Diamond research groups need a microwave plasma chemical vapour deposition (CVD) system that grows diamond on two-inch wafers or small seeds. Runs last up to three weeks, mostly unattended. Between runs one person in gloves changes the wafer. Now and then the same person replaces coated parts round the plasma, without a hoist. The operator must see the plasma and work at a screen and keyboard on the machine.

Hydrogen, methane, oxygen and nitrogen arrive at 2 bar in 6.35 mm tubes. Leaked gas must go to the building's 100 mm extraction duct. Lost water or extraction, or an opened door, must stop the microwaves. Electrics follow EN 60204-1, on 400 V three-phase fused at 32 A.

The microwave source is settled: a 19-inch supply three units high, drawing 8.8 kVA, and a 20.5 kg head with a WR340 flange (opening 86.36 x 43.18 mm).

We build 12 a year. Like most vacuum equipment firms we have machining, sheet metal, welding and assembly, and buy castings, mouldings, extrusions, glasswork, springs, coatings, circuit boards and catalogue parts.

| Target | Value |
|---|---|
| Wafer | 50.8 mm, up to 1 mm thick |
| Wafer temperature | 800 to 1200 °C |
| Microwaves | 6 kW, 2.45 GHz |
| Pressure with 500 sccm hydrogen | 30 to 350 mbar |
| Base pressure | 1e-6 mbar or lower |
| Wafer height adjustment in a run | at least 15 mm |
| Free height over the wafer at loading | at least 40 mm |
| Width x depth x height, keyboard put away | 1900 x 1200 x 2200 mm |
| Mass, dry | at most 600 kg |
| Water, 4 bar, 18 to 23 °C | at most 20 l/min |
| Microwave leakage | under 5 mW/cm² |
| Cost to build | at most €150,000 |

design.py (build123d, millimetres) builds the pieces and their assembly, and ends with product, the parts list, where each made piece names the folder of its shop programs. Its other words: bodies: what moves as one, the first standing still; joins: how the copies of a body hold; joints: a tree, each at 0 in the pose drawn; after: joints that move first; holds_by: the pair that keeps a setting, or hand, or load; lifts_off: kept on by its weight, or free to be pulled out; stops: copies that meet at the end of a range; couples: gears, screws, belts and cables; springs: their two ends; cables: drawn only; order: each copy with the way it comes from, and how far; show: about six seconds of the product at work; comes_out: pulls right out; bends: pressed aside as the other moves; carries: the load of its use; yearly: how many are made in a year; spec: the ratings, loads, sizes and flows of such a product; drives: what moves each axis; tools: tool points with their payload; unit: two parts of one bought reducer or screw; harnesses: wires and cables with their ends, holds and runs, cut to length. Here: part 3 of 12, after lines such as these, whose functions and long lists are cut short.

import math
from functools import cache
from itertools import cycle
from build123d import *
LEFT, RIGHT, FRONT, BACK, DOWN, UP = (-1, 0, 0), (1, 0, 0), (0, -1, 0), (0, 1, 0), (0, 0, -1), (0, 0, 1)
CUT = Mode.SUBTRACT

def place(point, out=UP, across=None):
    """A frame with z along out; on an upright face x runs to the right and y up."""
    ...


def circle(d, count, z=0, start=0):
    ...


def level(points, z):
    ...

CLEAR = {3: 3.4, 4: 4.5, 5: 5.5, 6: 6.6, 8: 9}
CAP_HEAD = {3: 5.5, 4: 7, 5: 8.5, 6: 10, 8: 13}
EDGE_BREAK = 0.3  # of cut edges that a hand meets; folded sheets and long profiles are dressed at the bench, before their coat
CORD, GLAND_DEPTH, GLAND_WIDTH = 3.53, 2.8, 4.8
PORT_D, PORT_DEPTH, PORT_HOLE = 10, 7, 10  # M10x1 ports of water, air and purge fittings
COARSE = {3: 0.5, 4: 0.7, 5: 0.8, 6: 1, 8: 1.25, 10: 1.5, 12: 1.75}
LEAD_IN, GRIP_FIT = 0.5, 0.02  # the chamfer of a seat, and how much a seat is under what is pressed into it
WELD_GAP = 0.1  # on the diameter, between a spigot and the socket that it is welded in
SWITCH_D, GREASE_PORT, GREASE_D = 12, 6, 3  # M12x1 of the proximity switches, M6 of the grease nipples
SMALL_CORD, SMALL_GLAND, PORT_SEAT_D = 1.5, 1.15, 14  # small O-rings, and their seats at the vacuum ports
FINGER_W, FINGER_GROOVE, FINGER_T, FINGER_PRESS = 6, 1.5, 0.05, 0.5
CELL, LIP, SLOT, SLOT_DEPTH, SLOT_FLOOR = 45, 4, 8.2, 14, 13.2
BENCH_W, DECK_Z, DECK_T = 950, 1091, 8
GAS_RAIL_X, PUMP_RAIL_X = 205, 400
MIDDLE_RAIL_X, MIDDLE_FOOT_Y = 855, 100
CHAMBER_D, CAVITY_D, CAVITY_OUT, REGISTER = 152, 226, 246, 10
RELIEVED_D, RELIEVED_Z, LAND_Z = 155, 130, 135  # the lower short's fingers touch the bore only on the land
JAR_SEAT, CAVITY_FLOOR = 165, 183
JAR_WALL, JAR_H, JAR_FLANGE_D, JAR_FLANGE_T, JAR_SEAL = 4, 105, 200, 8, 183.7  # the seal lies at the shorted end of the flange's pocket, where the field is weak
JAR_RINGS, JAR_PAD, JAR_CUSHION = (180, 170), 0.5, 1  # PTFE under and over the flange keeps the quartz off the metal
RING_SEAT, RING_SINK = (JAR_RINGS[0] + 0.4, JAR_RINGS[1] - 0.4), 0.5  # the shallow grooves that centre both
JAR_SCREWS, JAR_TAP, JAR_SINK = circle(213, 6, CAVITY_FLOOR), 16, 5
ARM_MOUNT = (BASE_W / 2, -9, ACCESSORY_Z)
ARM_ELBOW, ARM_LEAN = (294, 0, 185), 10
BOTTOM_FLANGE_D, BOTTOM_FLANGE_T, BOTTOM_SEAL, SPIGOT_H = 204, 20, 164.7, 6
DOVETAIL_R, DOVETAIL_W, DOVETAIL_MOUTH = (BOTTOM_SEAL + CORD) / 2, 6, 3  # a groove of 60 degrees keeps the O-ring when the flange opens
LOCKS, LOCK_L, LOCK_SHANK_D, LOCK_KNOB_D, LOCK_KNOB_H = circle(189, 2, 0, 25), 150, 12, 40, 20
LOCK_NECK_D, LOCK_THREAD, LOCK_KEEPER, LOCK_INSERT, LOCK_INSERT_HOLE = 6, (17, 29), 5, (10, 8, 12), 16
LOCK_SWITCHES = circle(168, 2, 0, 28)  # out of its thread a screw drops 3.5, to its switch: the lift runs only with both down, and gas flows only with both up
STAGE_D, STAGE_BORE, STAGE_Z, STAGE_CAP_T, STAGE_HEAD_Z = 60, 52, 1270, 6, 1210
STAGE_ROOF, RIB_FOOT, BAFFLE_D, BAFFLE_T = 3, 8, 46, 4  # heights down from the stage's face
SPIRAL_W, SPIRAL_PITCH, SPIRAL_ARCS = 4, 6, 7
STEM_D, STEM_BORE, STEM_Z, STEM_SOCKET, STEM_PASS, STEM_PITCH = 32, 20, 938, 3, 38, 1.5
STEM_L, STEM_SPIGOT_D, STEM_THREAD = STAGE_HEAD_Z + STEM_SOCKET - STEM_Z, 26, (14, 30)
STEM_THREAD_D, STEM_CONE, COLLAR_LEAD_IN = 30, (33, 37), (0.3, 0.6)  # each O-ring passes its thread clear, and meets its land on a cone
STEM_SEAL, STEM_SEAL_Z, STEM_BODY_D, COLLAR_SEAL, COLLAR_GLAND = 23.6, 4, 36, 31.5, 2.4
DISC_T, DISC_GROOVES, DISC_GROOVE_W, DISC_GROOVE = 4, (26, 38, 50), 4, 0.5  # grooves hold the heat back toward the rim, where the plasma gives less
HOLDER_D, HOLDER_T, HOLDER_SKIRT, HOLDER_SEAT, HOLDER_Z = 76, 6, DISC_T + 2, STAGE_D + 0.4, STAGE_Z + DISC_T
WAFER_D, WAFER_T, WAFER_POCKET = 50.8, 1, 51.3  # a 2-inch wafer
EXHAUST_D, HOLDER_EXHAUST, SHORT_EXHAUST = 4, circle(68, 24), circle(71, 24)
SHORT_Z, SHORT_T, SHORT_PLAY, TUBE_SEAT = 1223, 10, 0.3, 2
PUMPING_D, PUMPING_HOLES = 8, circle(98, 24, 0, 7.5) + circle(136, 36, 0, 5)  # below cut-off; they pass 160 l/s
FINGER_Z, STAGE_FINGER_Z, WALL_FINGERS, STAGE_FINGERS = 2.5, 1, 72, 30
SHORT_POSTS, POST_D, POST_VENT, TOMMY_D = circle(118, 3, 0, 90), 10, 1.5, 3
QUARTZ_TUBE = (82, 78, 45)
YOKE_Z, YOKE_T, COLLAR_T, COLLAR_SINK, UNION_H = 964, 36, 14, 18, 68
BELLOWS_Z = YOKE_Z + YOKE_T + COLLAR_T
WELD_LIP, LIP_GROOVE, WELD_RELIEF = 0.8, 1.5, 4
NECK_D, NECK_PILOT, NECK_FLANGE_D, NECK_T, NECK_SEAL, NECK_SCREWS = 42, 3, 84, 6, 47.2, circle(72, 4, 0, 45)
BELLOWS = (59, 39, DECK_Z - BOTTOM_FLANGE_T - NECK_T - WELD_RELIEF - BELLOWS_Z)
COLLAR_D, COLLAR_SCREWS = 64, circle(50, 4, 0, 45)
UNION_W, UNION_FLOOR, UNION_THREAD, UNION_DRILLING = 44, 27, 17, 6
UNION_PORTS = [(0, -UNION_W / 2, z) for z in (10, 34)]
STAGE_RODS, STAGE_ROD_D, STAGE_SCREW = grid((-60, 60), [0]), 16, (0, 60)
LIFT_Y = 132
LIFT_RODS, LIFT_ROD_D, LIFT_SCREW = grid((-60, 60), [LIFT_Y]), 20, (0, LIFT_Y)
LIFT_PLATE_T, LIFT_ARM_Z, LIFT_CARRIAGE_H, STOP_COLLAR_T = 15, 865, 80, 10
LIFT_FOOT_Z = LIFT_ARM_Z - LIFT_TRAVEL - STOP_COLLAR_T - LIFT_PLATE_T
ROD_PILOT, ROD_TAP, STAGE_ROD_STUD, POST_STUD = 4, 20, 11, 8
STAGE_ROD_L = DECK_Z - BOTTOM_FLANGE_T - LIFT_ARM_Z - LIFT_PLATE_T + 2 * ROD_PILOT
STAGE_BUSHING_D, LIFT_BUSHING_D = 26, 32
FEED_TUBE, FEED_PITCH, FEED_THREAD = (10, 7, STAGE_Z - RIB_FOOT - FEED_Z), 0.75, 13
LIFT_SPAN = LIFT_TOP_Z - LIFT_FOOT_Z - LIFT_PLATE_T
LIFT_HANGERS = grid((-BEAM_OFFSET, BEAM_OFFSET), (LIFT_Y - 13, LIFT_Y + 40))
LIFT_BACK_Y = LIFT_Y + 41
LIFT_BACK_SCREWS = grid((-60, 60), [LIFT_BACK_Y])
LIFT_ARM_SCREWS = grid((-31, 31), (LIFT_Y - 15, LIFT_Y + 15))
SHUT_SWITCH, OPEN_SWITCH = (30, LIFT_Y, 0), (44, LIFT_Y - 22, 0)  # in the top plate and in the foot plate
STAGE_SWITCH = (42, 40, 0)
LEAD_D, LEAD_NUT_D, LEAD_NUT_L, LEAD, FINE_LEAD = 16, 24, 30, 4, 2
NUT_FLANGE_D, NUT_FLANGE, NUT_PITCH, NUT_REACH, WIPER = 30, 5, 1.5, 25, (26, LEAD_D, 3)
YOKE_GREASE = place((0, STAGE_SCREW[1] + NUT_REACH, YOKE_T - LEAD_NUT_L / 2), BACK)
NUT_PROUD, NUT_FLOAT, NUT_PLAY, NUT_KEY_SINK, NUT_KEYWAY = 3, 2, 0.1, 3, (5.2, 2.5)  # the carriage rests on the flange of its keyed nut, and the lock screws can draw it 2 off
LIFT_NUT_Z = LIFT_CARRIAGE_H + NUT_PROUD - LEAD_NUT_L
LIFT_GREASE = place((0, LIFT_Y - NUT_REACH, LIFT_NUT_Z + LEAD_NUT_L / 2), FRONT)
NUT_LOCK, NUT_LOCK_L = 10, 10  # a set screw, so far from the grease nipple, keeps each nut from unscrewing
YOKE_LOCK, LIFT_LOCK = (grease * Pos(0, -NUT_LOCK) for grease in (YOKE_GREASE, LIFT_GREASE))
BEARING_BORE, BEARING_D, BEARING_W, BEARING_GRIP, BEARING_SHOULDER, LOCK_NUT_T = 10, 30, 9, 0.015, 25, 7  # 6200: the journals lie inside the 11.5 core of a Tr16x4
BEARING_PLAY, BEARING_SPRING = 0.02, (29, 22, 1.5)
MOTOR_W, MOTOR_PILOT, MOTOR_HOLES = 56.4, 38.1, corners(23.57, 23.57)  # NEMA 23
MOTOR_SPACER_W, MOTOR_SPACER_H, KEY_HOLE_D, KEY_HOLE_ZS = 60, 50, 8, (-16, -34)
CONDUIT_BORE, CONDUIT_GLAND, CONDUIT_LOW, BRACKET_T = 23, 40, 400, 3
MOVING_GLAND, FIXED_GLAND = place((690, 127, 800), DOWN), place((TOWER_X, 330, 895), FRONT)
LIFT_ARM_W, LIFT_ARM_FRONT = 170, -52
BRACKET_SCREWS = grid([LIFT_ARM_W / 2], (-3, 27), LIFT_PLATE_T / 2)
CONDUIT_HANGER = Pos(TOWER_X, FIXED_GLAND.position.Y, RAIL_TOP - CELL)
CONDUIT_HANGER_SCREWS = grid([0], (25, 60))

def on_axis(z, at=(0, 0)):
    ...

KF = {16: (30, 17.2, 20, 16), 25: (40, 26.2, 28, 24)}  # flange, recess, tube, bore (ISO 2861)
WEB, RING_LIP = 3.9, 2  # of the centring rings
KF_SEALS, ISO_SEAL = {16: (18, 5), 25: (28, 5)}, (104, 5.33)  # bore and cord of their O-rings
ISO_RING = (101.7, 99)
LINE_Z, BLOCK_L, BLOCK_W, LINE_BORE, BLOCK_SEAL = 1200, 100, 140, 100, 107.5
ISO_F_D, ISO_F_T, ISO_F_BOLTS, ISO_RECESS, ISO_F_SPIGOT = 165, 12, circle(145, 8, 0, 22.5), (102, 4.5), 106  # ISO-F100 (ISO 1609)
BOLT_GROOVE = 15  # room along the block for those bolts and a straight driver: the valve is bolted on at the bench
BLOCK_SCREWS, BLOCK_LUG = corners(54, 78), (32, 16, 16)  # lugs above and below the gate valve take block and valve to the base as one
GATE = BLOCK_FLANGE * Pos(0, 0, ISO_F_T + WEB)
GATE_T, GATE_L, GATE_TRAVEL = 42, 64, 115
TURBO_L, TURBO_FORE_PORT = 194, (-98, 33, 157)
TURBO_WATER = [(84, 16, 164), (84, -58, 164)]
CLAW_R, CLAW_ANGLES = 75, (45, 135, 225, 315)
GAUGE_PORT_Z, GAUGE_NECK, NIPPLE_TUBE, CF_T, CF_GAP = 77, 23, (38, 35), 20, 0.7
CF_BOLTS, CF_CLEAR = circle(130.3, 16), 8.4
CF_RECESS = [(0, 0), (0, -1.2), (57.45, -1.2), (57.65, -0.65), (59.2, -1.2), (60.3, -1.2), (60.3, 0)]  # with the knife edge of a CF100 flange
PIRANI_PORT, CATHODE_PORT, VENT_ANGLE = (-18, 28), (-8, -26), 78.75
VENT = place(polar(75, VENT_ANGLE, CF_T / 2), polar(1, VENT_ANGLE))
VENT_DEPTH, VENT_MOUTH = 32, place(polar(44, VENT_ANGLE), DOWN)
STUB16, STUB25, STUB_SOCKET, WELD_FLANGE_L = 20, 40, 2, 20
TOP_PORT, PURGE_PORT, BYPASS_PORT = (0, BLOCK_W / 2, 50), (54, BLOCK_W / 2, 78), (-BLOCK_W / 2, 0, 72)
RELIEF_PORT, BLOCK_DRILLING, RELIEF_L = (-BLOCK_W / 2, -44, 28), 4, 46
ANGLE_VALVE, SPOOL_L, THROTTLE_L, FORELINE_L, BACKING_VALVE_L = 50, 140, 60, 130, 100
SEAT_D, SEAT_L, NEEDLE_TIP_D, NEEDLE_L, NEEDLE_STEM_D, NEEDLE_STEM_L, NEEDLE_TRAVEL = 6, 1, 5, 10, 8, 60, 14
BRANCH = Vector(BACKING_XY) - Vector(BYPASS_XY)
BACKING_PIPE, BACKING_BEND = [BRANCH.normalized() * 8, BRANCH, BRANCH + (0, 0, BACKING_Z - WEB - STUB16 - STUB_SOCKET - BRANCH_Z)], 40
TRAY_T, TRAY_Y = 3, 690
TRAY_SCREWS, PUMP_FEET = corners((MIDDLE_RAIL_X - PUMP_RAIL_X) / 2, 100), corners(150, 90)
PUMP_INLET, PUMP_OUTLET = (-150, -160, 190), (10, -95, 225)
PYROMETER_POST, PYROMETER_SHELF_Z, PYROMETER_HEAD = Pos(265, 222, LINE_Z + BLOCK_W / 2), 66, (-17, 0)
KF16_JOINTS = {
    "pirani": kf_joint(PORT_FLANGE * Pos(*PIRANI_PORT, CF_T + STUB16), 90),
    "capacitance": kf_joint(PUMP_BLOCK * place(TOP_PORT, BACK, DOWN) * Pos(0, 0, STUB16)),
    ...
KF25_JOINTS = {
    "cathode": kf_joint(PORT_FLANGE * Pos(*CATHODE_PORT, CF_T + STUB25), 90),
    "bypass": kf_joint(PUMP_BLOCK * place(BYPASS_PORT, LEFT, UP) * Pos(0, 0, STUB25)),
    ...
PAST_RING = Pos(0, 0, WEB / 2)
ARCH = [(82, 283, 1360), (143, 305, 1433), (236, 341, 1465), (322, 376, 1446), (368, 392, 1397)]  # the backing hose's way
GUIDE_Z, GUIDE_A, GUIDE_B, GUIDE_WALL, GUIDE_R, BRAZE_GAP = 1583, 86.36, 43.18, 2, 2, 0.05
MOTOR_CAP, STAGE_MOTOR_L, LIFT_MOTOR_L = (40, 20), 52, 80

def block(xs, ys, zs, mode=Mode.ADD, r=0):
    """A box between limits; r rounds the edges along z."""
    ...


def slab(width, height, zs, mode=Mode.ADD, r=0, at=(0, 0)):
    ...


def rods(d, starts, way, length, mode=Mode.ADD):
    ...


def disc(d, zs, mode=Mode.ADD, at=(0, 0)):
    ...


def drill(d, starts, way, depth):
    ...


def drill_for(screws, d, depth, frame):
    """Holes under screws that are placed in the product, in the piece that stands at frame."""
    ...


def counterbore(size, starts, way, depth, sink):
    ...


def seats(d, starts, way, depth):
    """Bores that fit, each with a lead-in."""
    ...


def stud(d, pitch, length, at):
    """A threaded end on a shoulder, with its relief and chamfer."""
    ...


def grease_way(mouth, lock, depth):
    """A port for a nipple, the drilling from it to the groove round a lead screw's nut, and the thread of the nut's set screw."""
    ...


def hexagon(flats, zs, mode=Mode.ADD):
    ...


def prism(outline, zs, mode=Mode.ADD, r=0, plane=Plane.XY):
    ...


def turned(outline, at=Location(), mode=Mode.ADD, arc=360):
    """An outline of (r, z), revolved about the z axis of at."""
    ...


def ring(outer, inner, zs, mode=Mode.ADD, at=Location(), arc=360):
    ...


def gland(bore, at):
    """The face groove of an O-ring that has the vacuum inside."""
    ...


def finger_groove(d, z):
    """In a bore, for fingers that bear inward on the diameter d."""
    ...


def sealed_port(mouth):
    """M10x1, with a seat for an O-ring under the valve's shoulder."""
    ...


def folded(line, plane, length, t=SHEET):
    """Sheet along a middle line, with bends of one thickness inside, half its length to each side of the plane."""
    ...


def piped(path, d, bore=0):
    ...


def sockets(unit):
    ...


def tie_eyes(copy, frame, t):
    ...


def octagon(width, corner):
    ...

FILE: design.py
def make_bell_jar():
    r, shoulder = CHAMBER_D / 2, JAR_H - CHAMBER_D / 2 - JAR_WALL
    with BuildPart() as piece:
        with BuildSketch(Plane.XZ):
            with BuildLine():
                Polyline((r, shoulder), (r, 0), (JAR_FLANGE_D / 2, 0), (JAR_FLANGE_D / 2, JAR_FLANGE_T), (r + 2 * JAR_WALL, JAR_FLANGE_T))
                RadiusArc((r + 2 * JAR_WALL, JAR_FLANGE_T), (r + JAR_WALL, JAR_FLANGE_T + JAR_WALL), JAR_WALL)
                Line((r + JAR_WALL, JAR_FLANGE_T + JAR_WALL), (r + JAR_WALL, shoulder))
                CenterArc((0, shoulder), r + JAR_WALL, 0, 90)
                Line((0, JAR_H), (0, JAR_H - JAR_WALL))
                CenterArc((0, shoulder), r, 0, 90)
            make_face()
        revolve(axis=Axis.Z)
    return piece.part


def make_jar_clamp():
    high, room = CAVITY_FLOOR - JAR_SEAT, JAR_PAD + JAR_FLANGE_T + JAR_CUSHION
    with BuildPart() as piece:
        ring(CAVITY_D - 0.4, CHAMBER_D + 2 * JAR_WALL + 7, (0, high))
        disc(JAR_FLANGE_D + 0.6, (0, room), CUT)
        ring(*RING_SEAT, (room, room + RING_SINK), CUT)
        counterbore(5, level(JAR_SCREWS, high), DOWN, high, JAR_SINK)
    return piece.part


def make_pyrometer_arm_foot():
    """The fixed link of the articulated arm, with its clamping knob; the origin is the elbow."""
    mount = Vector(ARM_MOUNT) - Vector(ARM_ELBOW)
    ball = mount + (22, 0, 0)
    way = Vector(0, mount.Y, 0) - ball
    with BuildPart() as piece:
        turned([(0, -10), (4, -10), (4, 0), (14, 0), (14, 5), (5, 7), (5, 20), (0, 20)], place(mount, RIGHT))
        turned([(0, -8), (9, -8), (14, 0), (14, 22), (9, 30), (9, way.length - 8), (0, way.length - 8)], place(ball, way))
        rods(38, [(0, 0.5, 0)], FRONT, 20)
        rods(22, [(0, -19, 0)], FRONT, 8)
        rods(44, [(0, -26, 0)], FRONT, 14)
        drill(14, [(x, -26, z) for x, z, _ in circle(52, 7)], FRONT, 14)
        drill(10.1, [(0, 1, 0)], FRONT, 17)
    return piece.part


def make_pyrometer_arm_link():
    with BuildPart() as piece:
        rods(38, [(0, 0.5, 0)], BACK, 20)
        rods(10, [(0, 0.5, 0)], FRONT, 16)
        turned([(0, 8), (9, 8), (9, 108), (14, 116), (14, 136), (9, 144), (5, 144), (5, 152), (15, 157), (15, 163), (3, 163), (3, 174), (0, 174)], Pos(0, 10.5, 0) * Rot(0, -ARM_LEAN, 0))
    return piece.part

def make_bottom_flange():
    r, spigot, bore = BOTTOM_FLANGE_D / 2, RELIEVED_D / 2 - 0.15, NECK_D / 2
    with BuildPart() as piece:
        turned([(bore, -BOTTOM_FLANGE_T), (r - 1, -BOTTOM_FLANGE_T), (r, 1 - BOTTOM_FLANGE_T), (r, 0), (spigot, 0), (spigot, SPIGOT_H - 1), (spigot - 1, SPIGOT_H), (bore, SPIGOT_H)])
        gland(NECK_SEAL, place((0, 0, -BOTTOM_FLANGE_T), DOWN))
        drill(5, level(NECK_SCREWS, -BOTTOM_FLANGE_T), UP, 14)
        with BuildSketch(Plane.XZ), Locations((DOVETAIL_R, -GLAND_DEPTH / 2)):
            Trapezoid(DOVETAIL_W, GLAND_DEPTH, 60)
            Rectangle(DOVETAIL_MOUTH, GLAND_DEPTH)
        revolve(axis=Axis.Z, mode=CUT)
        drill(DOVETAIL_W + 0.2, [(DOVETAIL_R, 0, 0)], DOWN, GLAND_DEPTH)  # where its cutter enters
        seats(STAGE_ROD_D, level(STAGE_RODS, -BOTTOM_FLANGE_T), UP, ROD_PILOT)
        drill(8, level(STAGE_RODS, -BOTTOM_FLANGE_T), UP, ROD_PILOT + STAGE_ROD_STUD + 4)
        drill(5, level(SHORT_POSTS, SPIGOT_H), DOWN, POST_STUD + 3)
        drill(8, LOCKS, DOWN, BOTTOM_FLANGE_T)
        drill(CLEAR[8], LOCKS, DOWN, BOTTOM_FLANGE_T - LOCK_KEEPER)
    return piece.part


@cache
def make_lock_screw():
    """z = 0 is its shoulder. Its neck runs free in a short thread of the flange, which keeps it captive."""
    neck, shank, knob, (start, tip) = LOCK_NECK_D / 2, LOCK_SHANK_D / 2, LOCK_KNOB_D / 2, LOCK_THREAD
    top = LOCK_KNOB_H - LOCK_L
    with BuildPart() as piece:
        turned([(0, -LOCK_L), (knob - 1, -LOCK_L), (knob, 1 - LOCK_L), (knob, top - 1), (knob - 1, top), (shank, top), (shank, 0),
                (neck, 0), (neck, start), (4, start), (4, tip - 1), (3, tip), (0, tip)])
    return piece.part


def make_stage_stem():
    """A spigot with an O-ring and a thread M30x1.5 take the water union, which draws the stem's seat down on the bellows collar. Without the union the stem lifts out."""
    spigot, shoulder, seat = STEM_SPIGOT_D / 2 - 0.03, STEM_THREAD[0], BELLOWS_Z - STEM_Z
    with BuildPart() as piece:
        turned([(STEM_BORE / 2, 0), (spigot - 0.5, 0), (spigot, 0.5), (spigot, shoulder), (STEM_THREAD_D / 2 - 1, shoulder), (STEM_THREAD_D / 2, shoulder + 1),
                (STEM_THREAD_D / 2, STEM_CONE[0]), (STEM_D / 2, STEM_CONE[1]), (STEM_D / 2, seat), (STEM_BODY_D / 2, seat), (STEM_BODY_D / 2, STEM_L), (STEM_BORE / 2, STEM_L)])
        ring(STEM_D, STEM_SEAL, (STEM_SEAL_Z - 1, STEM_SEAL_Z + 1), CUT)
    return piece.part


def make_stage_head():
    high = STAGE_Z - STAGE_CAP_T - STAGE_HEAD_Z
    with BuildPart() as piece:
        ring(STAGE_D, STEM_BORE, (0, high))
        disc(STAGE_BORE, (8, high), CUT)
        disc(STEM_BODY_D + WELD_GAP, (0, STEM_SOCKET), CUT)
    return piece.part


def make_stage_cap():
    """The water runs out from the middle in a spiral of half circles under its roof, at 3.3 m/s with 4 l/min."""
    with BuildPart() as piece:
        disc(STAGE_D, (-STAGE_CAP_T, 0))
        disc(STAGE_BORE - 2 * BRAZE_GAP, (-RIB_FOOT, -STAGE_CAP_T))
        with BuildSketch(Plane.XY.offset(-RIB_FOOT)):
            with BuildLine(mode=Mode.PRIVATE) as spiral:
                for k in range(SPIRAL_ARCS):
                    CenterArc(((-1) ** k * SPIRAL_PITCH / 4, 0), (k + 1) * SPIRAL_PITCH / 2, 180 * (k + 1), 180)
            SlotArc(spiral.wire(), SPIRAL_W)
        extrude(amount=RIB_FOOT - STAGE_ROOF, mode=CUT)
    return piece.part


def make_stage_baffle():
    """It shuts the spiral but for its last quarter turn, and fits the tip of the feed tube."""
    with BuildPart() as piece:
        ring(BAFFLE_D, FEED_TUBE[0] + 0.15, (-BAFFLE_T, 0))
        chamfer(piece.edges().filter_by(GeomType.CIRCLE).group_by(Axis.Z)[0].sort_by(SortBy.RADIUS)[0], BAFFLE_T / 2)
    return piece.part


def make_bellows_neck():
    """The bellows' upper end piece. Its lip takes the last diaphragm, and its flange is screwed to the bottom flange over an O-ring."""
    foot = -NECK_T - WELD_RELIEF
    with BuildPart() as piece:
        ring(NECK_D - 0.1, STEM_PASS, (0, NECK_PILOT))
        ring(NECK_FLANGE_D, STEM_PASS, (-NECK_T, 0))
        ring(BELLOWS[0], STEM_PASS, (foot, -NECK_T))
        ring(BELLOWS[0], BELLOWS[0] - WELD_RELIEF, (foot + WELD_LIP, foot + WELD_LIP + LIP_GROOVE), CUT)
        drill(CLEAR[5], NECK_SCREWS, DOWN, NECK_T)
    return piece.part


def make_bellows_collar():
    """A groove leaves a thin lip for the weld to the bellows; an O-ring under the stem's seat seals the bore."""
    with BuildPart() as piece:
        ring(COLLAR_D, STEM_D + 0.1, (0, COLLAR_T))
        wall, (flare, ramp) = STEM_D / 2 + SMALL_GLAND, COLLAR_LEAD_IN
        turned([(0, 0), (wall + flare, 0), (wall, -ramp), (wall, -COLLAR_GLAND), (0, -COLLAR_GLAND)], Pos(0, 0, COLLAR_T), CUT)
        ring(COLLAR_D, BELLOWS[0], (COLLAR_T - WELD_RELIEF, COLLAR_T), CUT)
        ring(COLLAR_D, BELLOWS[0] - WELD_RELIEF, (COLLAR_T - WELD_LIP - LIP_GROOVE, COLLAR_T - WELD_LIP), CUT)
        drill(5, COLLAR_SCREWS, UP, 10)
    return piece.part


@cache
def make_short_post():
    """The cross holes take a tommy bar, and vent the blind holes at both ends."""
    length = SHORT_Z - DECK_Z - SPIGOT_H
    lower, upper = 5, length - 16
    with BuildPart() as piece:
        disc(POST_D, (0, length))
        stud(5, COARSE[5], POST_STUD, place((0, 0, 0), DOWN))
        disc(5, (length - 11, length), CUT)
        disc(POST_VENT, (-POST_STUD, lower), CUT)
        disc(POST_VENT, (upper, length), CUT)
        drill(TOMMY_D, [(POST_D / 2, 0, z) for z in (lower, upper)], LEFT, POST_D)
    return piece.part


def make_lower_short():
    with BuildPart() as piece:
        ring(CHAMBER_D - 2 * SHORT_PLAY, STAGE_D + 2 * SHORT_PLAY, (0, SHORT_T))
        ring(CHAMBER_D, CHAMBER_D - 2 * FINGER_GROOVE, (FINGER_Z, FINGER_Z + FINGER_W), CUT)
        finger_groove(STAGE_D, STAGE_FINGER_Z)
        disc(QUARTZ_TUBE[0] + 0.4, (SHORT_T - TUBE_SEAT, SHORT_T), CUT)
        drill(EXHAUST_D, SHORT_EXHAUST, UP, SHORT_T)
        drill(PUMPING_D, PUMPING_HOLES, UP, SHORT_T)
        drill(CLEAR[5], SHORT_POSTS, UP, SHORT_T)
    return piece.part


@cache
def finger_ring(d, way, count):
    """A band in a groove, with fingers folded back from it that bow outward (1) or inward (-1) against the diameter d."""
    crest, t, w = FINGER_GROOVE + FINGER_PRESS, FINGER_T, FINGER_W
    section = [(0, w), (0, 0), (3 * t, 0), (crest, 0.4 * w), (crest, 0.6 * w), (3 * t, w - t), (2 * t, w - 2 * t), (crest - t, 0.58 * w), (crest - t, 0.42 * w), (2.4 * t, t), (t, t), (t, w)]
    floor = d / 2 - way * FINGER_GROOVE
    with BuildPart() as piece:
        turned([(floor + way * out, z) for out, z in section], arc=359.5)
        with PolarLocations(floor + way * (2 * t + crest / 2), count):
            Box(crest, 1, 3 * w, mode=CUT)
    return piece.part


def make_finger_strip():
    return finger_ring(CHAMBER_D, 1, WALL_FINGERS)


def make_stage_finger_strip():
    return finger_ring(STAGE_D, -1, STAGE_FINGERS)


def make_holder_spacer():
    """It sets the heat flow from holder to stage; a cross groove vents its rings."""
    groove = (DISC_T - DISC_GROOVE, DISC_T)
    with BuildPart() as piece:
        disc(STAGE_D, (0, DISC_T))
        for d in DISC_GROOVES:
            ring(d + DISC_GROOVE_W, d - DISC_GROOVE_W, groove, CUT)
        slab(STAGE_D, DISC_GROOVE_W, groove, CUT)
    return piece.part


def make_substrate_holder():
    with BuildPart() as piece:
        disc(HOLDER_D, (-HOLDER_SKIRT, HOLDER_T))
        fillet(piece.edges().sort_by(Axis.Z)[-1], 1)  # a sharp rim would draw the plasma
        disc(HOLDER_SEAT, (-HOLDER_SKIRT, 0), CUT)
        disc(WAFER_POCKET, (HOLDER_T - WAFER_T, HOLDER_T), CUT)
        drill(EXHAUST_D, level(HOLDER_EXHAUST, HOLDER_T), DOWN, HOLDER_T + HOLDER_SKIRT)
    return piece.part


def make_substrate():
    with BuildPart() as piece:
        disc(WAFER_D, (0, WAFER_T))
    return piece.part


def make_stage_yoke():
    back = YOKE_GREASE.position.Y
    with BuildPart() as piece:
        prism([(-80, -34), (80, -34), (80, 24), (24, back), (-24, back), (-80, 24)], (0, YOKE_T), r=8)
        disc(STEM_D + 0.5, (0, YOKE_T), CUT)
        seats(STAGE_BUSHING_D - GRIP_FIT, STAGE_RODS, UP, YOKE_T)
        disc(LEAD_NUT_D, (0, YOKE_T), CUT, STAGE_SCREW)
        counterbore(5, COLLAR_SCREWS, UP, YOKE_T, COLLAR_SINK)
        grease_way(YOKE_GREASE, YOKE_LOCK, 15)
    return piece.part


def make_stage_union():
    """Water enters at the lower port, rises in the feed tube and leaves round it."""
    with BuildPart() as piece:
        slab(UNION_W, UNION_W, (0, UNION_H), r=3)
        disc(STEM_THREAD_D, (UNION_H - UNION_THREAD, UNION_H), CUT)
        seats(STEM_SPIGOT_D, [(0, 0, UNION_H - UNION_THREAD)], DOWN, 10)
        disc(STEM_BORE, (UNION_FLOOR, UNION_H), CUT)
        disc(FEED_TUBE[0], (UNION_FLOOR - 12, UNION_H), CUT)
        disc(FEED_TUBE[1], (6, UNION_H), CUT)
        drill(UNION_DRILLING, UNION_PORTS, BACK, UNION_W / 2)
        drill(PORT_D, UNION_PORTS, BACK, PORT_HOLE)
    return piece.part


def guide_rod(d, length):
    """Ground shaft h6; its ends stand in sockets H7."""
    turned([(0, 0), (d / 2 - 1, 0), (d / 2, 1), (d / 2, length - 1), (d / 2 - 1, length), (0, length)])


@cache
def make_stage_rod():
    with BuildPart() as piece:
        guide_rod(STAGE_ROD_D, STAGE_ROD_L)
        stud(8, COARSE[8], STAGE_ROD_STUD, Pos(0, 0, STAGE_ROD_L))
        disc(8, (0, ROD_TAP), CUT)
    return piece.part


def bearing_seat(at, thickness):
    disc(BEARING_SHOULDER, (0, thickness), CUT, at)
    seats(BEARING_D - BEARING_GRIP, [(*at, 0)], UP, BEARING_W)


def floating_seat(at, thickness):
    disc(BEARING_SPRING[1], (0, thickness), CUT, at)
    seats(BEARING_D + BEARING_PLAY, [(*at, 0)], UP, BEARING_W + BEARING_SPRING[2])


def collar_screw(bore):
    return place((bore / 2 + 4.5, 4, STOP_COLLAR_T / 2), BACK)


@cache
def stop_collar(bore):
    with BuildPart() as piece:
        ring(bore + 20, bore, (0, STOP_COLLAR_T))
        block((0, bore + 10), (-0.75, 0.75), (0, STOP_COLLAR_T), CUT)
        drill_for([collar_screw(bore)], 4, 25, Location())
        drill_for([collar_screw(bore)], CLEAR[4], 4, Location())
        drill_for([collar_screw(bore) * Pos(0, 0, 20)], CAP_HEAD[4] + 0.5, 20, Location())
    return piece.part


def motor_holes(at):
    drill(5, [(at[0] + x, at[1] + y, 0) for x, y, _ in MOTOR_HOLES], UP, LIFT_PLATE_T)


def make_lift_arm():
    with BuildPart() as piece:
        block((-LIFT_ARM_W / 2, LIFT_ARM_W / 2), (LIFT_ARM_FRONT, LIFT_Y + NUT_REACH), (0, LIFT_PLATE_T), r=8)
        bearing_seat(STAGE_SCREW, LIFT_PLATE_T)
        motor_holes(STAGE_SCREW)
        drill(CLEAR[8], STAGE_RODS + LIFT_ARM_SCREWS, UP, LIFT_PLATE_T)
        seats(STAGE_ROD_D, level(STAGE_RODS, LIFT_PLATE_T), DOWN, ROD_PILOT)
        for x, y, *_ in (*LIFT_RODS, LIFT_SCREW):  # open to the rear, so that the stage comes out at the front
            slab(LIFT_ROD_D + 2, 60, (0, LIFT_PLATE_T), CUT, 10, (x, y + 19))
        drill(SWITCH_D, [STAGE_SWITCH, *LOCK_SWITCHES], UP, LIFT_PLATE_T)
        drill(5, BRACKET_SCREWS, LEFT, 12)
    return piece.part


def make_conduit_bracket():
    """It hangs on the lift arm, and shares its origin."""
    x, y, z = (on_axis(LIFT_ARM_Z).inverse() * MOVING_GLAND).position
    web, floor, front, back = (LIFT_ARM_W + BRACKET_T) / 2, z + BRACKET_T / 2, y - 32, 38
    with BuildPart() as piece:
        folded([(web, LIFT_PLATE_T), (web, floor), (x + 32, floor)], Plane.XZ.offset(-(front + back) / 2), back - front, BRACKET_T)
        drill(CLEAR[5], BRACKET_SCREWS, RIGHT, BRACKET_T)
        drill(CONDUIT_GLAND + 0.5, [(x, y, z)], UP, BRACKET_T)
        tie_eyes("Conduit bracket-1", on_axis(LIFT_ARM_Z), BRACKET_T)
    return piece.part


def make_conduit_hanger():
    drop = FIXED_GLAND.position.Z - CONDUIT_HANGER.position.Z
    with BuildPart() as piece:
        folded([(72, -BRACKET_T / 2), (BRACKET_T / 2, -BRACKET_T / 2), (BRACKET_T / 2, drop - 32)], Plane.YZ, 64, BRACKET_T)
        drill(CLEAR[6], CONDUIT_HANGER_SCREWS, DOWN, BRACKET_T)
        drill(CONDUIT_GLAND + 0.5, [(0, 0, drop)], BACK, BRACKET_T)
    return piece.part


def make_lift_carriage():
    with BuildPart() as piece:
        slab(LIFT_ARM_W, 2 * NUT_REACH, (0, LIFT_CARRIAGE_H), r=8, at=LIFT_SCREW)
        seats(LIFT_BUSHING_D - GRIP_FIT, level(LIFT_RODS, LIFT_CARRIAGE_H), DOWN, LIFT_CARRIAGE_H)
        disc(NUT_FLANGE_D + 3, (0, LIFT_NUT_Z), CUT, LIFT_SCREW)
        seats(LEAD_NUT_D, [(*LIFT_SCREW, LIFT_CARRIAGE_H)], DOWN, LIFT_CARRIAGE_H)
        drill(8, LIFT_ARM_SCREWS, UP, 20)
        grease_way(LIFT_GREASE, LIFT_LOCK, 15)
        drill_for([LIFT_LOCK], CAP_HEAD[5] + 1, NUT_KEY_SINK, Location())
    return piece.part


def make_lift_top_plate():
    with BuildPart() as piece:
        block((-145, 145), (LIFT_Y - 28, LIFT_Y + 55), (0, LIFT_PLATE_T), r=6)
        floating_seat(LIFT_SCREW, LIFT_PLATE_T)
        drill(CLEAR[8], LIFT_RODS, UP, LIFT_PLATE_T)
        seats(LIFT_ROD_D, LIFT_RODS, UP, ROD_PILOT)
        drill(CLEAR[6], LIFT_HANGERS + LIFT_BACK_SCREWS, UP, LIFT_PLATE_T)
        drill(SWITCH_D, [SHUT_SWITCH], UP, LIFT_PLATE_T)
    return piece.part


def make_lift_foot_plate():
    with BuildPart() as piece:
        block((-90, 90), (LIFT_Y - 32, LIFT_Y + 55), (0, LIFT_PLATE_T), r=6)
        bearing_seat(LIFT_SCREW, LIFT_PLATE_T)
        motor_holes(LIFT_SCREW)
        drill(CLEAR[8], LIFT_RODS, UP, LIFT_PLATE_T)
        seats(LIFT_ROD_D, level(LIFT_RODS, LIFT_PLATE_T), DOWN, ROD_PILOT)
        drill(CLEAR[6], LIFT_BACK_SCREWS, UP, LIFT_PLATE_T)
        drill(SWITCH_D, [OPEN_SWITCH], UP, LIFT_PLATE_T)
    return piece.part


def make_lift_back_plate():
    with BuildPart() as piece:
        slab(180, 12, (0, LIFT_SPAN), at=(0, LIFT_BACK_Y))
        drill(6, LIFT_BACK_SCREWS, UP, 14)
        drill(6, level(LIFT_BACK_SCREWS, LIFT_SPAN), DOWN, 14)
        tie_eyes("Lift back plate-1", on_axis(LIFT_FOOT_Z + LIFT_PLATE_T), 12)
    return piece.part


@cache
def make_lift_rod():
    length = LIFT_SPAN + 2 * ROD_PILOT
    with BuildPart() as piece:
        guide_rod(LIFT_ROD_D, length)
        disc(8, (0, ROD_TAP), CUT)
        disc(8, (length - ROD_TAP, length), CUT)
    return piece.part


@cache
def make_motor_spacer():
    with BuildPart() as piece:
        slab(MOTOR_SPACER_W, MOTOR_SPACER_W, (-MOTOR_SPACER_H, 0), r=4)
        disc(BEARING_SHOULDER, (-MOTOR_SPACER_H, 0), CUT)
        disc(MOTOR_PILOT + 0.1, (-MOTOR_SPACER_H, 2 - MOTOR_SPACER_H), CUT)
        drill(CLEAR[5], MOTOR_HOLES, DOWN, MOTOR_SPACER_H)
        drill(KEY_HOLE_D, [(0, 0, z) for z in KEY_HOLE_ZS], RIGHT, MOTOR_SPACER_W / 2)  # for the coupling's key
    return piece.part


@cache
def stepper_case(unit, length):
    with BuildPart() as piece:
        slab(MOTOR_W, MOTOR_W, (-5, 0), r=4)
        prism(octagon(MOTOR_W, 16), (-length, -5))
        slab(MOTOR_CAP[0], MOTOR_CAP[0], (-length - MOTOR_CAP[1], -length), r=3)
        disc(MOTOR_PILOT, (0, 1.6))
        disc(8.1, (-30, 1.6), CUT)
        drill(5.2, MOTOR_HOLES, DOWN, 5)
        sockets(unit)
    return piece.part


@cache
def make_coupling():
    with BuildPart() as piece:
        ring(22, 8, (-39, -9))
    return piece.part


@cache
def make_bearing_lock_nut():
    """Its nose bears on the inner ring alone."""
    with BuildPart() as piece:
        turned([(BEARING_BORE / 2, 0), (7.5, 0), (7.5, -1), (9, -1), (9, -LOCK_NUT_T), (BEARING_BORE / 2, -LOCK_NUT_T)])
        with PolarLocations(9, 4):
            Box(3, 3, 2 * LOCK_NUT_T, mode=CUT)
    return piece.part


def lead_screw(length, tail=0, head=0):
    """z = 0 is the underside of the lower bearing; tail takes a lock nut and a coupling, head a second bearing and a handwheel."""
    with BuildPart() as piece:
        disc(BEARING_BORE, (0, length + head))
        disc(LEAD_D, (BEARING_W, length))
        if tail:
            disc(BEARING_BORE, (-LOCK_NUT_T - 1, 0))
            disc(8, (-tail, 0))
    return piece.part


@cache
def make_lead_nut(d=LEAD_NUT_D):
    with BuildPart() as piece:
        disc(d, (-LEAD_NUT_L, 0))
        disc(NUT_FLANGE_D, (0, NUT_FLANGE))
        disc(LEAD_D + 0.1, (-LEAD_NUT_L, NUT_FLANGE), CUT)
        ring(LEAD_NUT_D, LEAD_NUT_D - 3, (-LEAD_NUT_L / 2 - 2, 2 - LEAD_NUT_L / 2), CUT)  # for the grease
        drill(2.5, [(0, 0, -LEAD_NUT_L / 2)], RIGHT, LEAD_NUT_D / 2)
    return piece.part


def make_lift_nut():
    """A screw's tip in its keyway keeps it from turning, and lets it pull the carriage down."""
    (width, depth), key = NUT_KEYWAY, NUT_LOCK - LEAD_NUT_L / 2
    with BuildPart() as piece:
        add(make_lead_nut(LEAD_NUT_D - NUT_PLAY))
        with BuildSketch(Plane.YZ.offset(LEAD_NUT_D / 2)), Locations((0, key - NUT_FLOAT / 2)):
            SlotCenterToCenter(NUT_FLOAT, width, rotation=90)
        extrude(amount=-depth, mode=CUT)
    return piece.part


# ======== Vacuum line
def kf_end(size, length, at=Location()):
    """A KF flange whose face lies at z = 0 of at, with its tube toward -z."""
    flange, recess, tube, bore = (d / 2 for d in KF[size])
    back = 3 + (flange - tube) * math.tan(math.radians(15))
    turned([(bore, -length), (tube, -length), (tube, -back), (flange, -3), (flange, 0), (recess, 0), (recess, -2.5), (bore, -2.5)], at)


def iso_k_end(length, at):
    """An ISO-K100 flange, likewise."""
    turned([(50, -length), (55, -length), (55, -12), (57.5, -12), (57.5, -10), (62.5, -10), (62.5, -12), (65, -12), (65, 0), (51, 0), (51, -4.5), (50, -4.5)], at)


def cf_face(at):
    turned(CF_RECESS, at, CUT)


@cache
def kf_stub(size, length):
    with BuildPart() as piece:
        kf_end(size, length + STUB_SOCKET, Pos(0, 0, length))
    return piece.part


def make_kf16_stub():
    return kf_stub(16, STUB16)


def make_kf25_stub():
    return kf_stub(25, STUB25)


@cache
def centring_ring(lips, bore, seal):
    """The flanges close on its web, whose hollow rim carries the O-ring."""
    with BuildPart() as piece:
        ring(lips, bore, (-WEB / 2 - RING_LIP, WEB / 2 + RING_LIP))
        ring(seal[0] + 1.4, bore, (-WEB / 2, WEB / 2))
        Torus(sum(seal) / 2, seal[1] / 2, mode=CUT)
    return piece.part


def kf_ring(size):
    _, recess, _, bore = KF[size]
    return centring_ring(recess - 0.2, bore, KF_SEALS[size])


def clamp_ear(size):
    return KF[size][0] / 2 + 10


@cache
def kf_clamp_half(size):
    rim, bore, ear, slope = KF[size][0] / 2, KF[size][2] / 2 + 1.5, clamp_ear(size), math.tan(math.radians(15))
    mouth, root = WEB / 2 + 3 + (rim - bore) * slope, WEB / 2 + 3 - 2.2 * slope
    with BuildPart() as piece:
        disc(2 * rim + 11, (-8, 8))
        block((-ear - 5, ear + 5), (0.5, 6.5), (-5, 5))
        block((-ear, ear), (-ear, 0.5), (-8, 8), CUT)
        turned([(0, -8), (bore, -8), (bore, -mouth), (rim + 2.2, -root), (rim + 2.2, root), (bore, mouth), (bore, 8), (0, 8)], mode=CUT)
        drill(CLEAR[4], [(ear, 0, 0)], BACK, 7)
        drill(4, [(-ear, 0, 0)], BACK, 7)
    return piece.part


def clamp_halves(joints):
    return [joint * Rot(0, 0, turn) for joint in joints.values() for turn in (0, 180)]


def make_pump_block():
    reach, offset, _ = ISO_F_BOLTS[0]
    with BuildPart() as piece:
        slab(BLOCK_W, BLOCK_W, (0, BLOCK_L))
        with BuildSketch() as foot:
            Rectangle(BLOCK_W, BLOCK_W)
            with Locations(*BLOCK_SCREWS):
                Rectangle(*BLOCK_LUG[:2])
            fillet([corner for corner in foot.vertices() if abs(corner.Y) > BLOCK_W / 2 + 1], 3)
        extrude(amount=BLOCK_LUG[2])
        with BuildSketch(), PolarLocations(reach + BOLT_GROOVE / 2, 4), Locations((0, -offset), (0, offset)):
            SlotCenterToCenter(BOLT_GROOVE, BOLT_GROOVE)
        extrude(amount=BLOCK_L, mode=CUT)
        disc(LINE_BORE, (0, BLOCK_L), CUT)
        disc(ISO_F_SPIGOT + WELD_GAP, (BLOCK_L - STUB_SOCKET, BLOCK_L), CUT)
        gland(BLOCK_SEAL, place((0, 0, 0), DOWN))
        drill(CLEAR[8], BLOCK_SCREWS, UP, BLOCK_L)
        for start, way, (tube, bore) in (((BLOCK_W / 2, 0, GAUGE_PORT_Z), LEFT, NIPPLE_TUBE), (TOP_PORT, FRONT, KF[16][2:]), (BYPASS_PORT, RIGHT, KF[25][2:])):
            drill(bore, [start], way, 40)
            drill(tube + WELD_GAP, [start], way, STUB_SOCKET)
        for start, out, depth in ((PURGE_PORT, BACK, 58), (RELIEF_PORT, LEFT, 54)):
            sealed_port(place(start, out))
            drill_for([place(start, out)], BLOCK_DRILLING, depth, Location())
    return piece.part


def make_block_flange():
    """ISO-F100, welded to the pump block in the bore."""
    with BuildPart() as piece:
        ring(ISO_F_D, LINE_BORE, (0, ISO_F_T))
        ring(ISO_F_SPIGOT, LINE_BORE, (-STUB_SOCKET, 0))
        disc(ISO_RECESS[0], (ISO_F_T - ISO_RECESS[1], ISO_F_T), CUT)
        drill(CLEAR[8], ISO_F_BOLTS, UP, ISO_F_T)
    return piece.part


def make_relief_valve():
    """It keeps the gas supply from lifting the jar."""
    with BuildPart() as piece:
        disc(PORT_D, (-PORT_DEPTH, RELIEF_L))
        hexagon(17, (0, 30))
        hexagon(14, (RELIEF_L - 12, RELIEF_L))
        disc(BLOCK_DRILLING, (-PORT_DEPTH, 8), CUT)
        disc(6, (RELIEF_L - 12, RELIEF_L), CUT)
    return piece.part


def make_gauge_nipple():
    back, (tube, bore) = -CF_T - GAUGE_NECK - STUB_SOCKET, (d / 2 for d in NIPPLE_TUBE)
    with BuildPart() as piece:
        turned([(bore, back), (tube, back), (tube, -CF_T), (75, -CF_T), (76, 1 - CF_T), (76, -EDGE_BREAK), (76 - EDGE_BREAK, 0), (50, 0), (50, -8), (bore, -14)])
        cf_face(Location())
        drill(8, CF_BOLTS, DOWN, CF_T)
    return piece.part

def make_port_flange():
    with BuildPart() as piece:
        turned([(0, 0), (76 - EDGE_BREAK, 0), (76, EDGE_BREAK), (76, CF_T - 1), (75, CF_T), (0, CF_T)])
        cf_face(place((0, 0, 0), DOWN))
        drill(CF_CLEAR, CF_BOLTS, UP, CF_T)
        for port, size in ((PIRANI_PORT, 16), (CATHODE_PORT, 25)):
            disc(KF[size][3], (0, CF_T), CUT, port)
            disc(KF[size][2] + 0.1, (CF_T - STUB_SOCKET, CF_T), CUT, port)
        drill_for([VENT * Pos(0, 0, 2)], 17, 2, Location())
        sealed_port(VENT)
        drill_for([VENT], 4, VENT_DEPTH, Location())
        drill_for([VENT_MOUTH], 5, 13, Location())
    return piece.part


def make_pirani_gauge():
    with BuildPart() as piece:
        kf_end(16, 10, place((0, 0, 0), DOWN))
        turned([(0, 10), (15, 10), (17, 12), (17, 42), (0, 42)])
    return piece.part


def make_pirani_plug():
    with BuildPart() as piece:
        block((2, 38), (-12, 30), (42, 68), r=3)
    return piece.part


def make_cold_cathode_gauge():
    with BuildPart() as piece:
        kf_end(25, 10, place((0, 0, 0), DOWN))
        turned([(0, 10), (26, 10), (28, 12), (28, 34), (25, 37), (0, 37)])
        slab(18, 22, (37, 44), r=2, at=(6, 4))
    return piece.part


def make_capacitance_gauge():
    with BuildPart() as piece:
        kf_end(16, 34, place((0, 0, 0), DOWN))
        disc(46, (34, 48))
        slab(52, 52, (48, 106), r=3)
        sockets("Capacitance gauge")
    return piece.part


def make_vent_valve():
    with BuildPart() as piece:
        turned([(2, -PORT_DEPTH), (5, -PORT_DEPTH), (5, 0), (8, 0), (8, 9), (17, 14), (17, 54), (13, 60), (4, 60), (4, 66), (2, 66)])
    return piece.part


def make_purge_valve():
    with BuildPart() as piece:
        disc(PORT_D, (-PORT_DEPTH, 52))
        hexagon(17, (0, 8))
        hexagon(19, (22, 42))
        slab(26, 24, (52, 98), r=2)
        disc(4, (-PORT_DEPTH, 32), CUT)
        sockets("Purge valve")
    return piece.part


def make_gate_valve_case():
    """x to the front, y up, z along the flow; bonnet and cylinder reach to the rear."""
    mid, side = GATE_T / 2, BLOCK_W / 2
    with BuildPart() as piece:
        block((-212, 72), (-side, side), (0, GATE_T), r=4)
        block((-232, -212), (-88, 88), (-8, GATE_T + 8))
        prism(octagon(72, 8), (232, 385), plane=Plane((0, 0, mid), UP, LEFT))
        rods(11, [(-232, y, z) for y in (-76, 76) for z in (2, GATE_T - 2)], LEFT, 6)
        disc(ISO_F_D, (0, ISO_F_T))
        disc(LINE_BORE, (0, GATE_T), CUT)
        disc(ISO_RECESS[0], (0, ISO_RECESS[1]), CUT)
        iso_k_end(GATE_L - GATE_T, Pos(0, 0, GATE_L))
        block((-GATE_TRAVEL - 56, 56), (-56.1, 56.1), (mid - 5.05, mid + 5.05), CUT, r=50)
        drill(12.1, [(-GATE_TRAVEL, 0, mid)], LEFT, 255)
        drill(8, ISO_F_BOLTS, UP, ISO_F_T)
        drill_for([PYROMETER_POST], 6, 10, GATE)
    return piece.part


def make_gate_valve_plate():
    with BuildPart() as piece:
        disc(112, (-5, 5))
        rods(8, [(-50, 0, 0)], LEFT, 15)
        rods(8, [(-65, 0, 0)], LEFT, GATE_TRAVEL)
        rods(12, [(-65 - GATE_TRAVEL, 0, 0)], LEFT, 70)
    return piece.part


def make_gate_pilot_valve():
    with BuildPart() as piece:
        block((-385, -315), (36, 58), (14, 58), r=2)
        sockets("Gate pilot valve")
    return piece.part


def make_iso_ring():
    return centring_ring(*ISO_RING, ISO_SEAL)


@cache
def claw(hole):
    """Half of a double claw; z = 0 is the flange's face, and -x points to its axis."""
    with BuildPart() as piece:
        slab(18, 18, (0, 19), r=4)
        block((58.5 - CLAW_R, 0), (-7, 7), (12, 19))
        block((58.5 - CLAW_R, 61.5 - CLAW_R), (-7, 7), (10, 12))
        disc(hole, (0, 19), CUT)
    return piece.part


def make_turbopump_case():
    with BuildPart() as piece:
        iso_k_end(26, place((0, 0, 0), DOWN))
        turned([(50, 26), (58, 26), (61, 29), (61, 60), (68, 64), (68, 138), (70, 138), (70, TURBO_L - 12), (66, TURBO_L - 8), (40, TURBO_L - 8), (40, TURBO_L), (0, TURBO_L),
                (0, 165), (8.05, 165), (8.05, 125), (50, 125)])
        for angle in range(22, 80, 11):  # cooling ribs
            ring(142, 128, (148, TURBO_L - 14), CUT, Rot(0, 0, angle), 6)
        block((35, 75), (-68, 4), (124, 165), r=3)  # water jacket
        block((35, 93), (-68, 25), (164, 177), r=3)
        block((-62, -10), (-36, 22), (TURBO_L - 10, TURBO_L + 16), r=4)  # drive electronics
        x, y, z = TURBO_FORE_PORT
        block((x - 15, -55), (-22, 4), (z - 13, z + 13), r=4)
        kf_end(16, y - 4, place(TURBO_FORE_PORT, BACK))
        drill(14, [(x, 4, z)], FRONT, 21)
        drill(12, [(x, -9, z)], RIGHT, 64)
        drill(14, [(x + 64, -9, z + 8)], DOWN, 45)
        drill(PORT_D, TURBO_WATER, UP, 10)
        drill(8, circle(108, 6, TURBO_L - 8, 30)[3:], DOWN, 4)
        sockets("Turbopump case")
    return piece.part


def make_turbopump_rotor():
    with BuildPart() as piece:
        disc(40, (16, 122))
        disc(16, (122, 165))
        rods(98, [(0, 0, z) for z in range(20, 120, 16)], UP, 4)  # blade rows
    return piece.part


def make_bypass_valve():
    """The origin is where the two ports' axes meet."""
    with BuildPart() as piece:
        slab(44, 44, (-22, 40), r=4)
        slab(48, 48, (40, 105), r=6)
        block((-12, 12), (-42, -24), (60, 108), r=2)
        kf_end(25, ANGLE_VALVE - 22, place((0, -ANGLE_VALVE, 0), FRONT))
        kf_end(25, ANGLE_VALVE - 22, place((0, 0, -ANGLE_VALVE), DOWN))
        disc(34, (-16, 20), CUT)
        disc(KF[25][3], (-22, 0), CUT)
        drill(KF[25][3], [(0, 0, 0)], FRONT, 22)
        sockets("Bypass valve")
    return piece.part


def kf_spool(size, length):
    kf_end(size, length / 2)
    kf_end(size, length / 2, place((0, 0, -length), DOWN))


@cache
def make_kf25_weld_flange():
    with BuildPart() as piece:
        kf_end(25, WELD_FLANGE_L)
    return piece.part


def make_bypass_spool():
    with BuildPart() as piece:
        ring(*KF[25][2:], (WELD_FLANGE_L - SPOOL_L, -WELD_FLANGE_L))
    return piece.part


def make_throttle_case():
    """A wall parts its two ports; the gas crosses it through the seat, which lies along y."""
    mid = -THROTTLE_L / 2
    with BuildPart() as piece:
        block((-22, 22), (-48, 22), (mid - 17, mid + 17), r=3)
        block((-32, 32), (-135, -48), (mid - 19, mid + 19), r=3)
        kf_spool(25, THROTTLE_L)
        for side in (-1, 1):
            drill(KF[25][3], [(0, 0, mid - side * 9)], (0, 0, -side), 9)
            drill(13, [(0, side * SEAT_L / 2, mid)], (0, side, 0), 16)
            drill(10, [(0, side * 6, mid)], (0, 0, -side), 10)
        drill(SEAT_D, [(0, SEAT_L, mid)], FRONT, 2 * SEAT_L)
        drill(NEEDLE_STEM_D + 0.1, [(0, -SEAT_L / 2, mid)], FRONT, NEEDLE_TRAVEL + NEEDLE_STEM_L)
        sockets("Throttle case")
    return piece.part


def make_throttle_needle():
    """z = 0 is the shoulder that shuts the seat."""
    stem = NEEDLE_STEM_D / 2
    with BuildPart() as piece:
        turned([(0, -NEEDLE_STEM_L), (stem, -NEEDLE_STEM_L), (stem, 0), (SEAT_D / 2, 0), (NEEDLE_TIP_D / 2, NEEDLE_L), (0, NEEDLE_L)])
    return piece.part


def make_foreline():
    with BuildPart() as piece:
        ring(*KF[25][2:], (WELD_FLANGE_L - FORELINE_L, -WELD_FLANGE_L))
        drill(KF[16][2] + 0.1, [(0, 0, -FORELINE_L / 2)], BRANCH, 20)
    return piece.part


def make_backing_pipe():
    with BuildPart() as piece:
        with BuildLine() as path:
            FilletPolyline(*BACKING_PIPE, radius=BACKING_BEND)
        piped(path.wire(), *KF[16][2:])
    return piece.part


def make_backing_valve():
    with BuildPart() as piece:
        ring(40, KF[16][3], (-82, -18))
        kf_spool(16, BACKING_VALVE_L)
        rods(34, [(0, 12, -50)], BACK, 55)
    return piece.part


def metal_hose(size, d, start, end, through):
    """A corrugated hose with KF ends between two joints, in the first one's frame."""
    near, far = PAST_RING, start.inverse() * end * PAST_RING
    points = [(near * Pos(0, 0, 18)).position, *[(start.inverse() * Pos(p)).position for p in through], (far * Pos(0, 0, 18)).position]
    with BuildPart() as piece:
        with BuildLine() as path:
            Spline(*points, tangents=(UP, -Plane(far).z_dir))
        piped(path.wire(), d, KF[size][3] + 1)
        for frame in (near, far):
            kf_end(size, 14, frame * Rot(180, 0, 0))
            ring(d + 3, KF[size][3], (12, 20), at=frame)
    return piece.part


def make_backing_hose():
    return metal_hose(16, 23, KF16_JOINTS["turbo"], KF16_JOINTS["backing valve"], ARCH)


def make_foreline_hose():
    return metal_hose(25, 32, KF25_JOINTS["hose"], KF25_JOINTS["dry pump"], [(338, 308, 590), (420, 390, 420)])


def make_pump_tray():
    with BuildPart() as piece:
        slab(MIDDLE_RAIL_X - PUMP_RAIL_X + CELL, 280, (-TRAY_T, 0), r=5)
        drill(CLEAR[6], TRAY_SCREWS, DOWN, TRAY_T)
        drill(CLEAR[6], PUMP_FEET, DOWN, TRAY_T)
    return piece.part


def make_dry_pump():
    with BuildPart() as piece:
        rods(36, PUMP_FEET, UP, 20)
        slab(350, 220, (20, 35), r=15)
        prism([(-120, 35), (120, 35), (120, 265), (-120, 265)], (-205, -10), r=50, plane=Plane.YZ)
        rods(160, [(-10, 0, 140)], RIGHT, 215)
        block((20, 170), (-50, 50), (35, 255), r=8)
        kf_end(25, 40, place(PUMP_INLET, FRONT))
        ring(20, 16, (-20, 0), at=place(PUMP_OUTLET, RIGHT))
        drill(6, PUMP_FEET, UP, 16)
        sockets("Dry pump")
    return piece.part


def make_pyrometer_post():
    with BuildPart() as piece:
        disc(12, (0, PYROMETER_SHELF_Z))
        stud(6, COARSE[6], POST_STUD, place((0, 0, 0), DOWN))
        disc(5, (PYROMETER_SHELF_Z - 10, PYROMETER_SHELF_Z), CUT)
    return piece.part


def make_pyrometer_rest():
    with BuildPart() as piece:
        block((-30, 55), (-15, 12), (0, 5), r=4)
        disc(CLEAR[5], (0, 5), CUT)
        disc(10, (0, 5), CUT, PYROMETER_HEAD)
    return piece.part


@cache
def make_pyrometer_head():
    with BuildPart() as piece:
        turned([(0, -12), (5, -12), (5, 0), (7, 0), (7, 48), (3, 50), (0, 50)])
    return piece.part
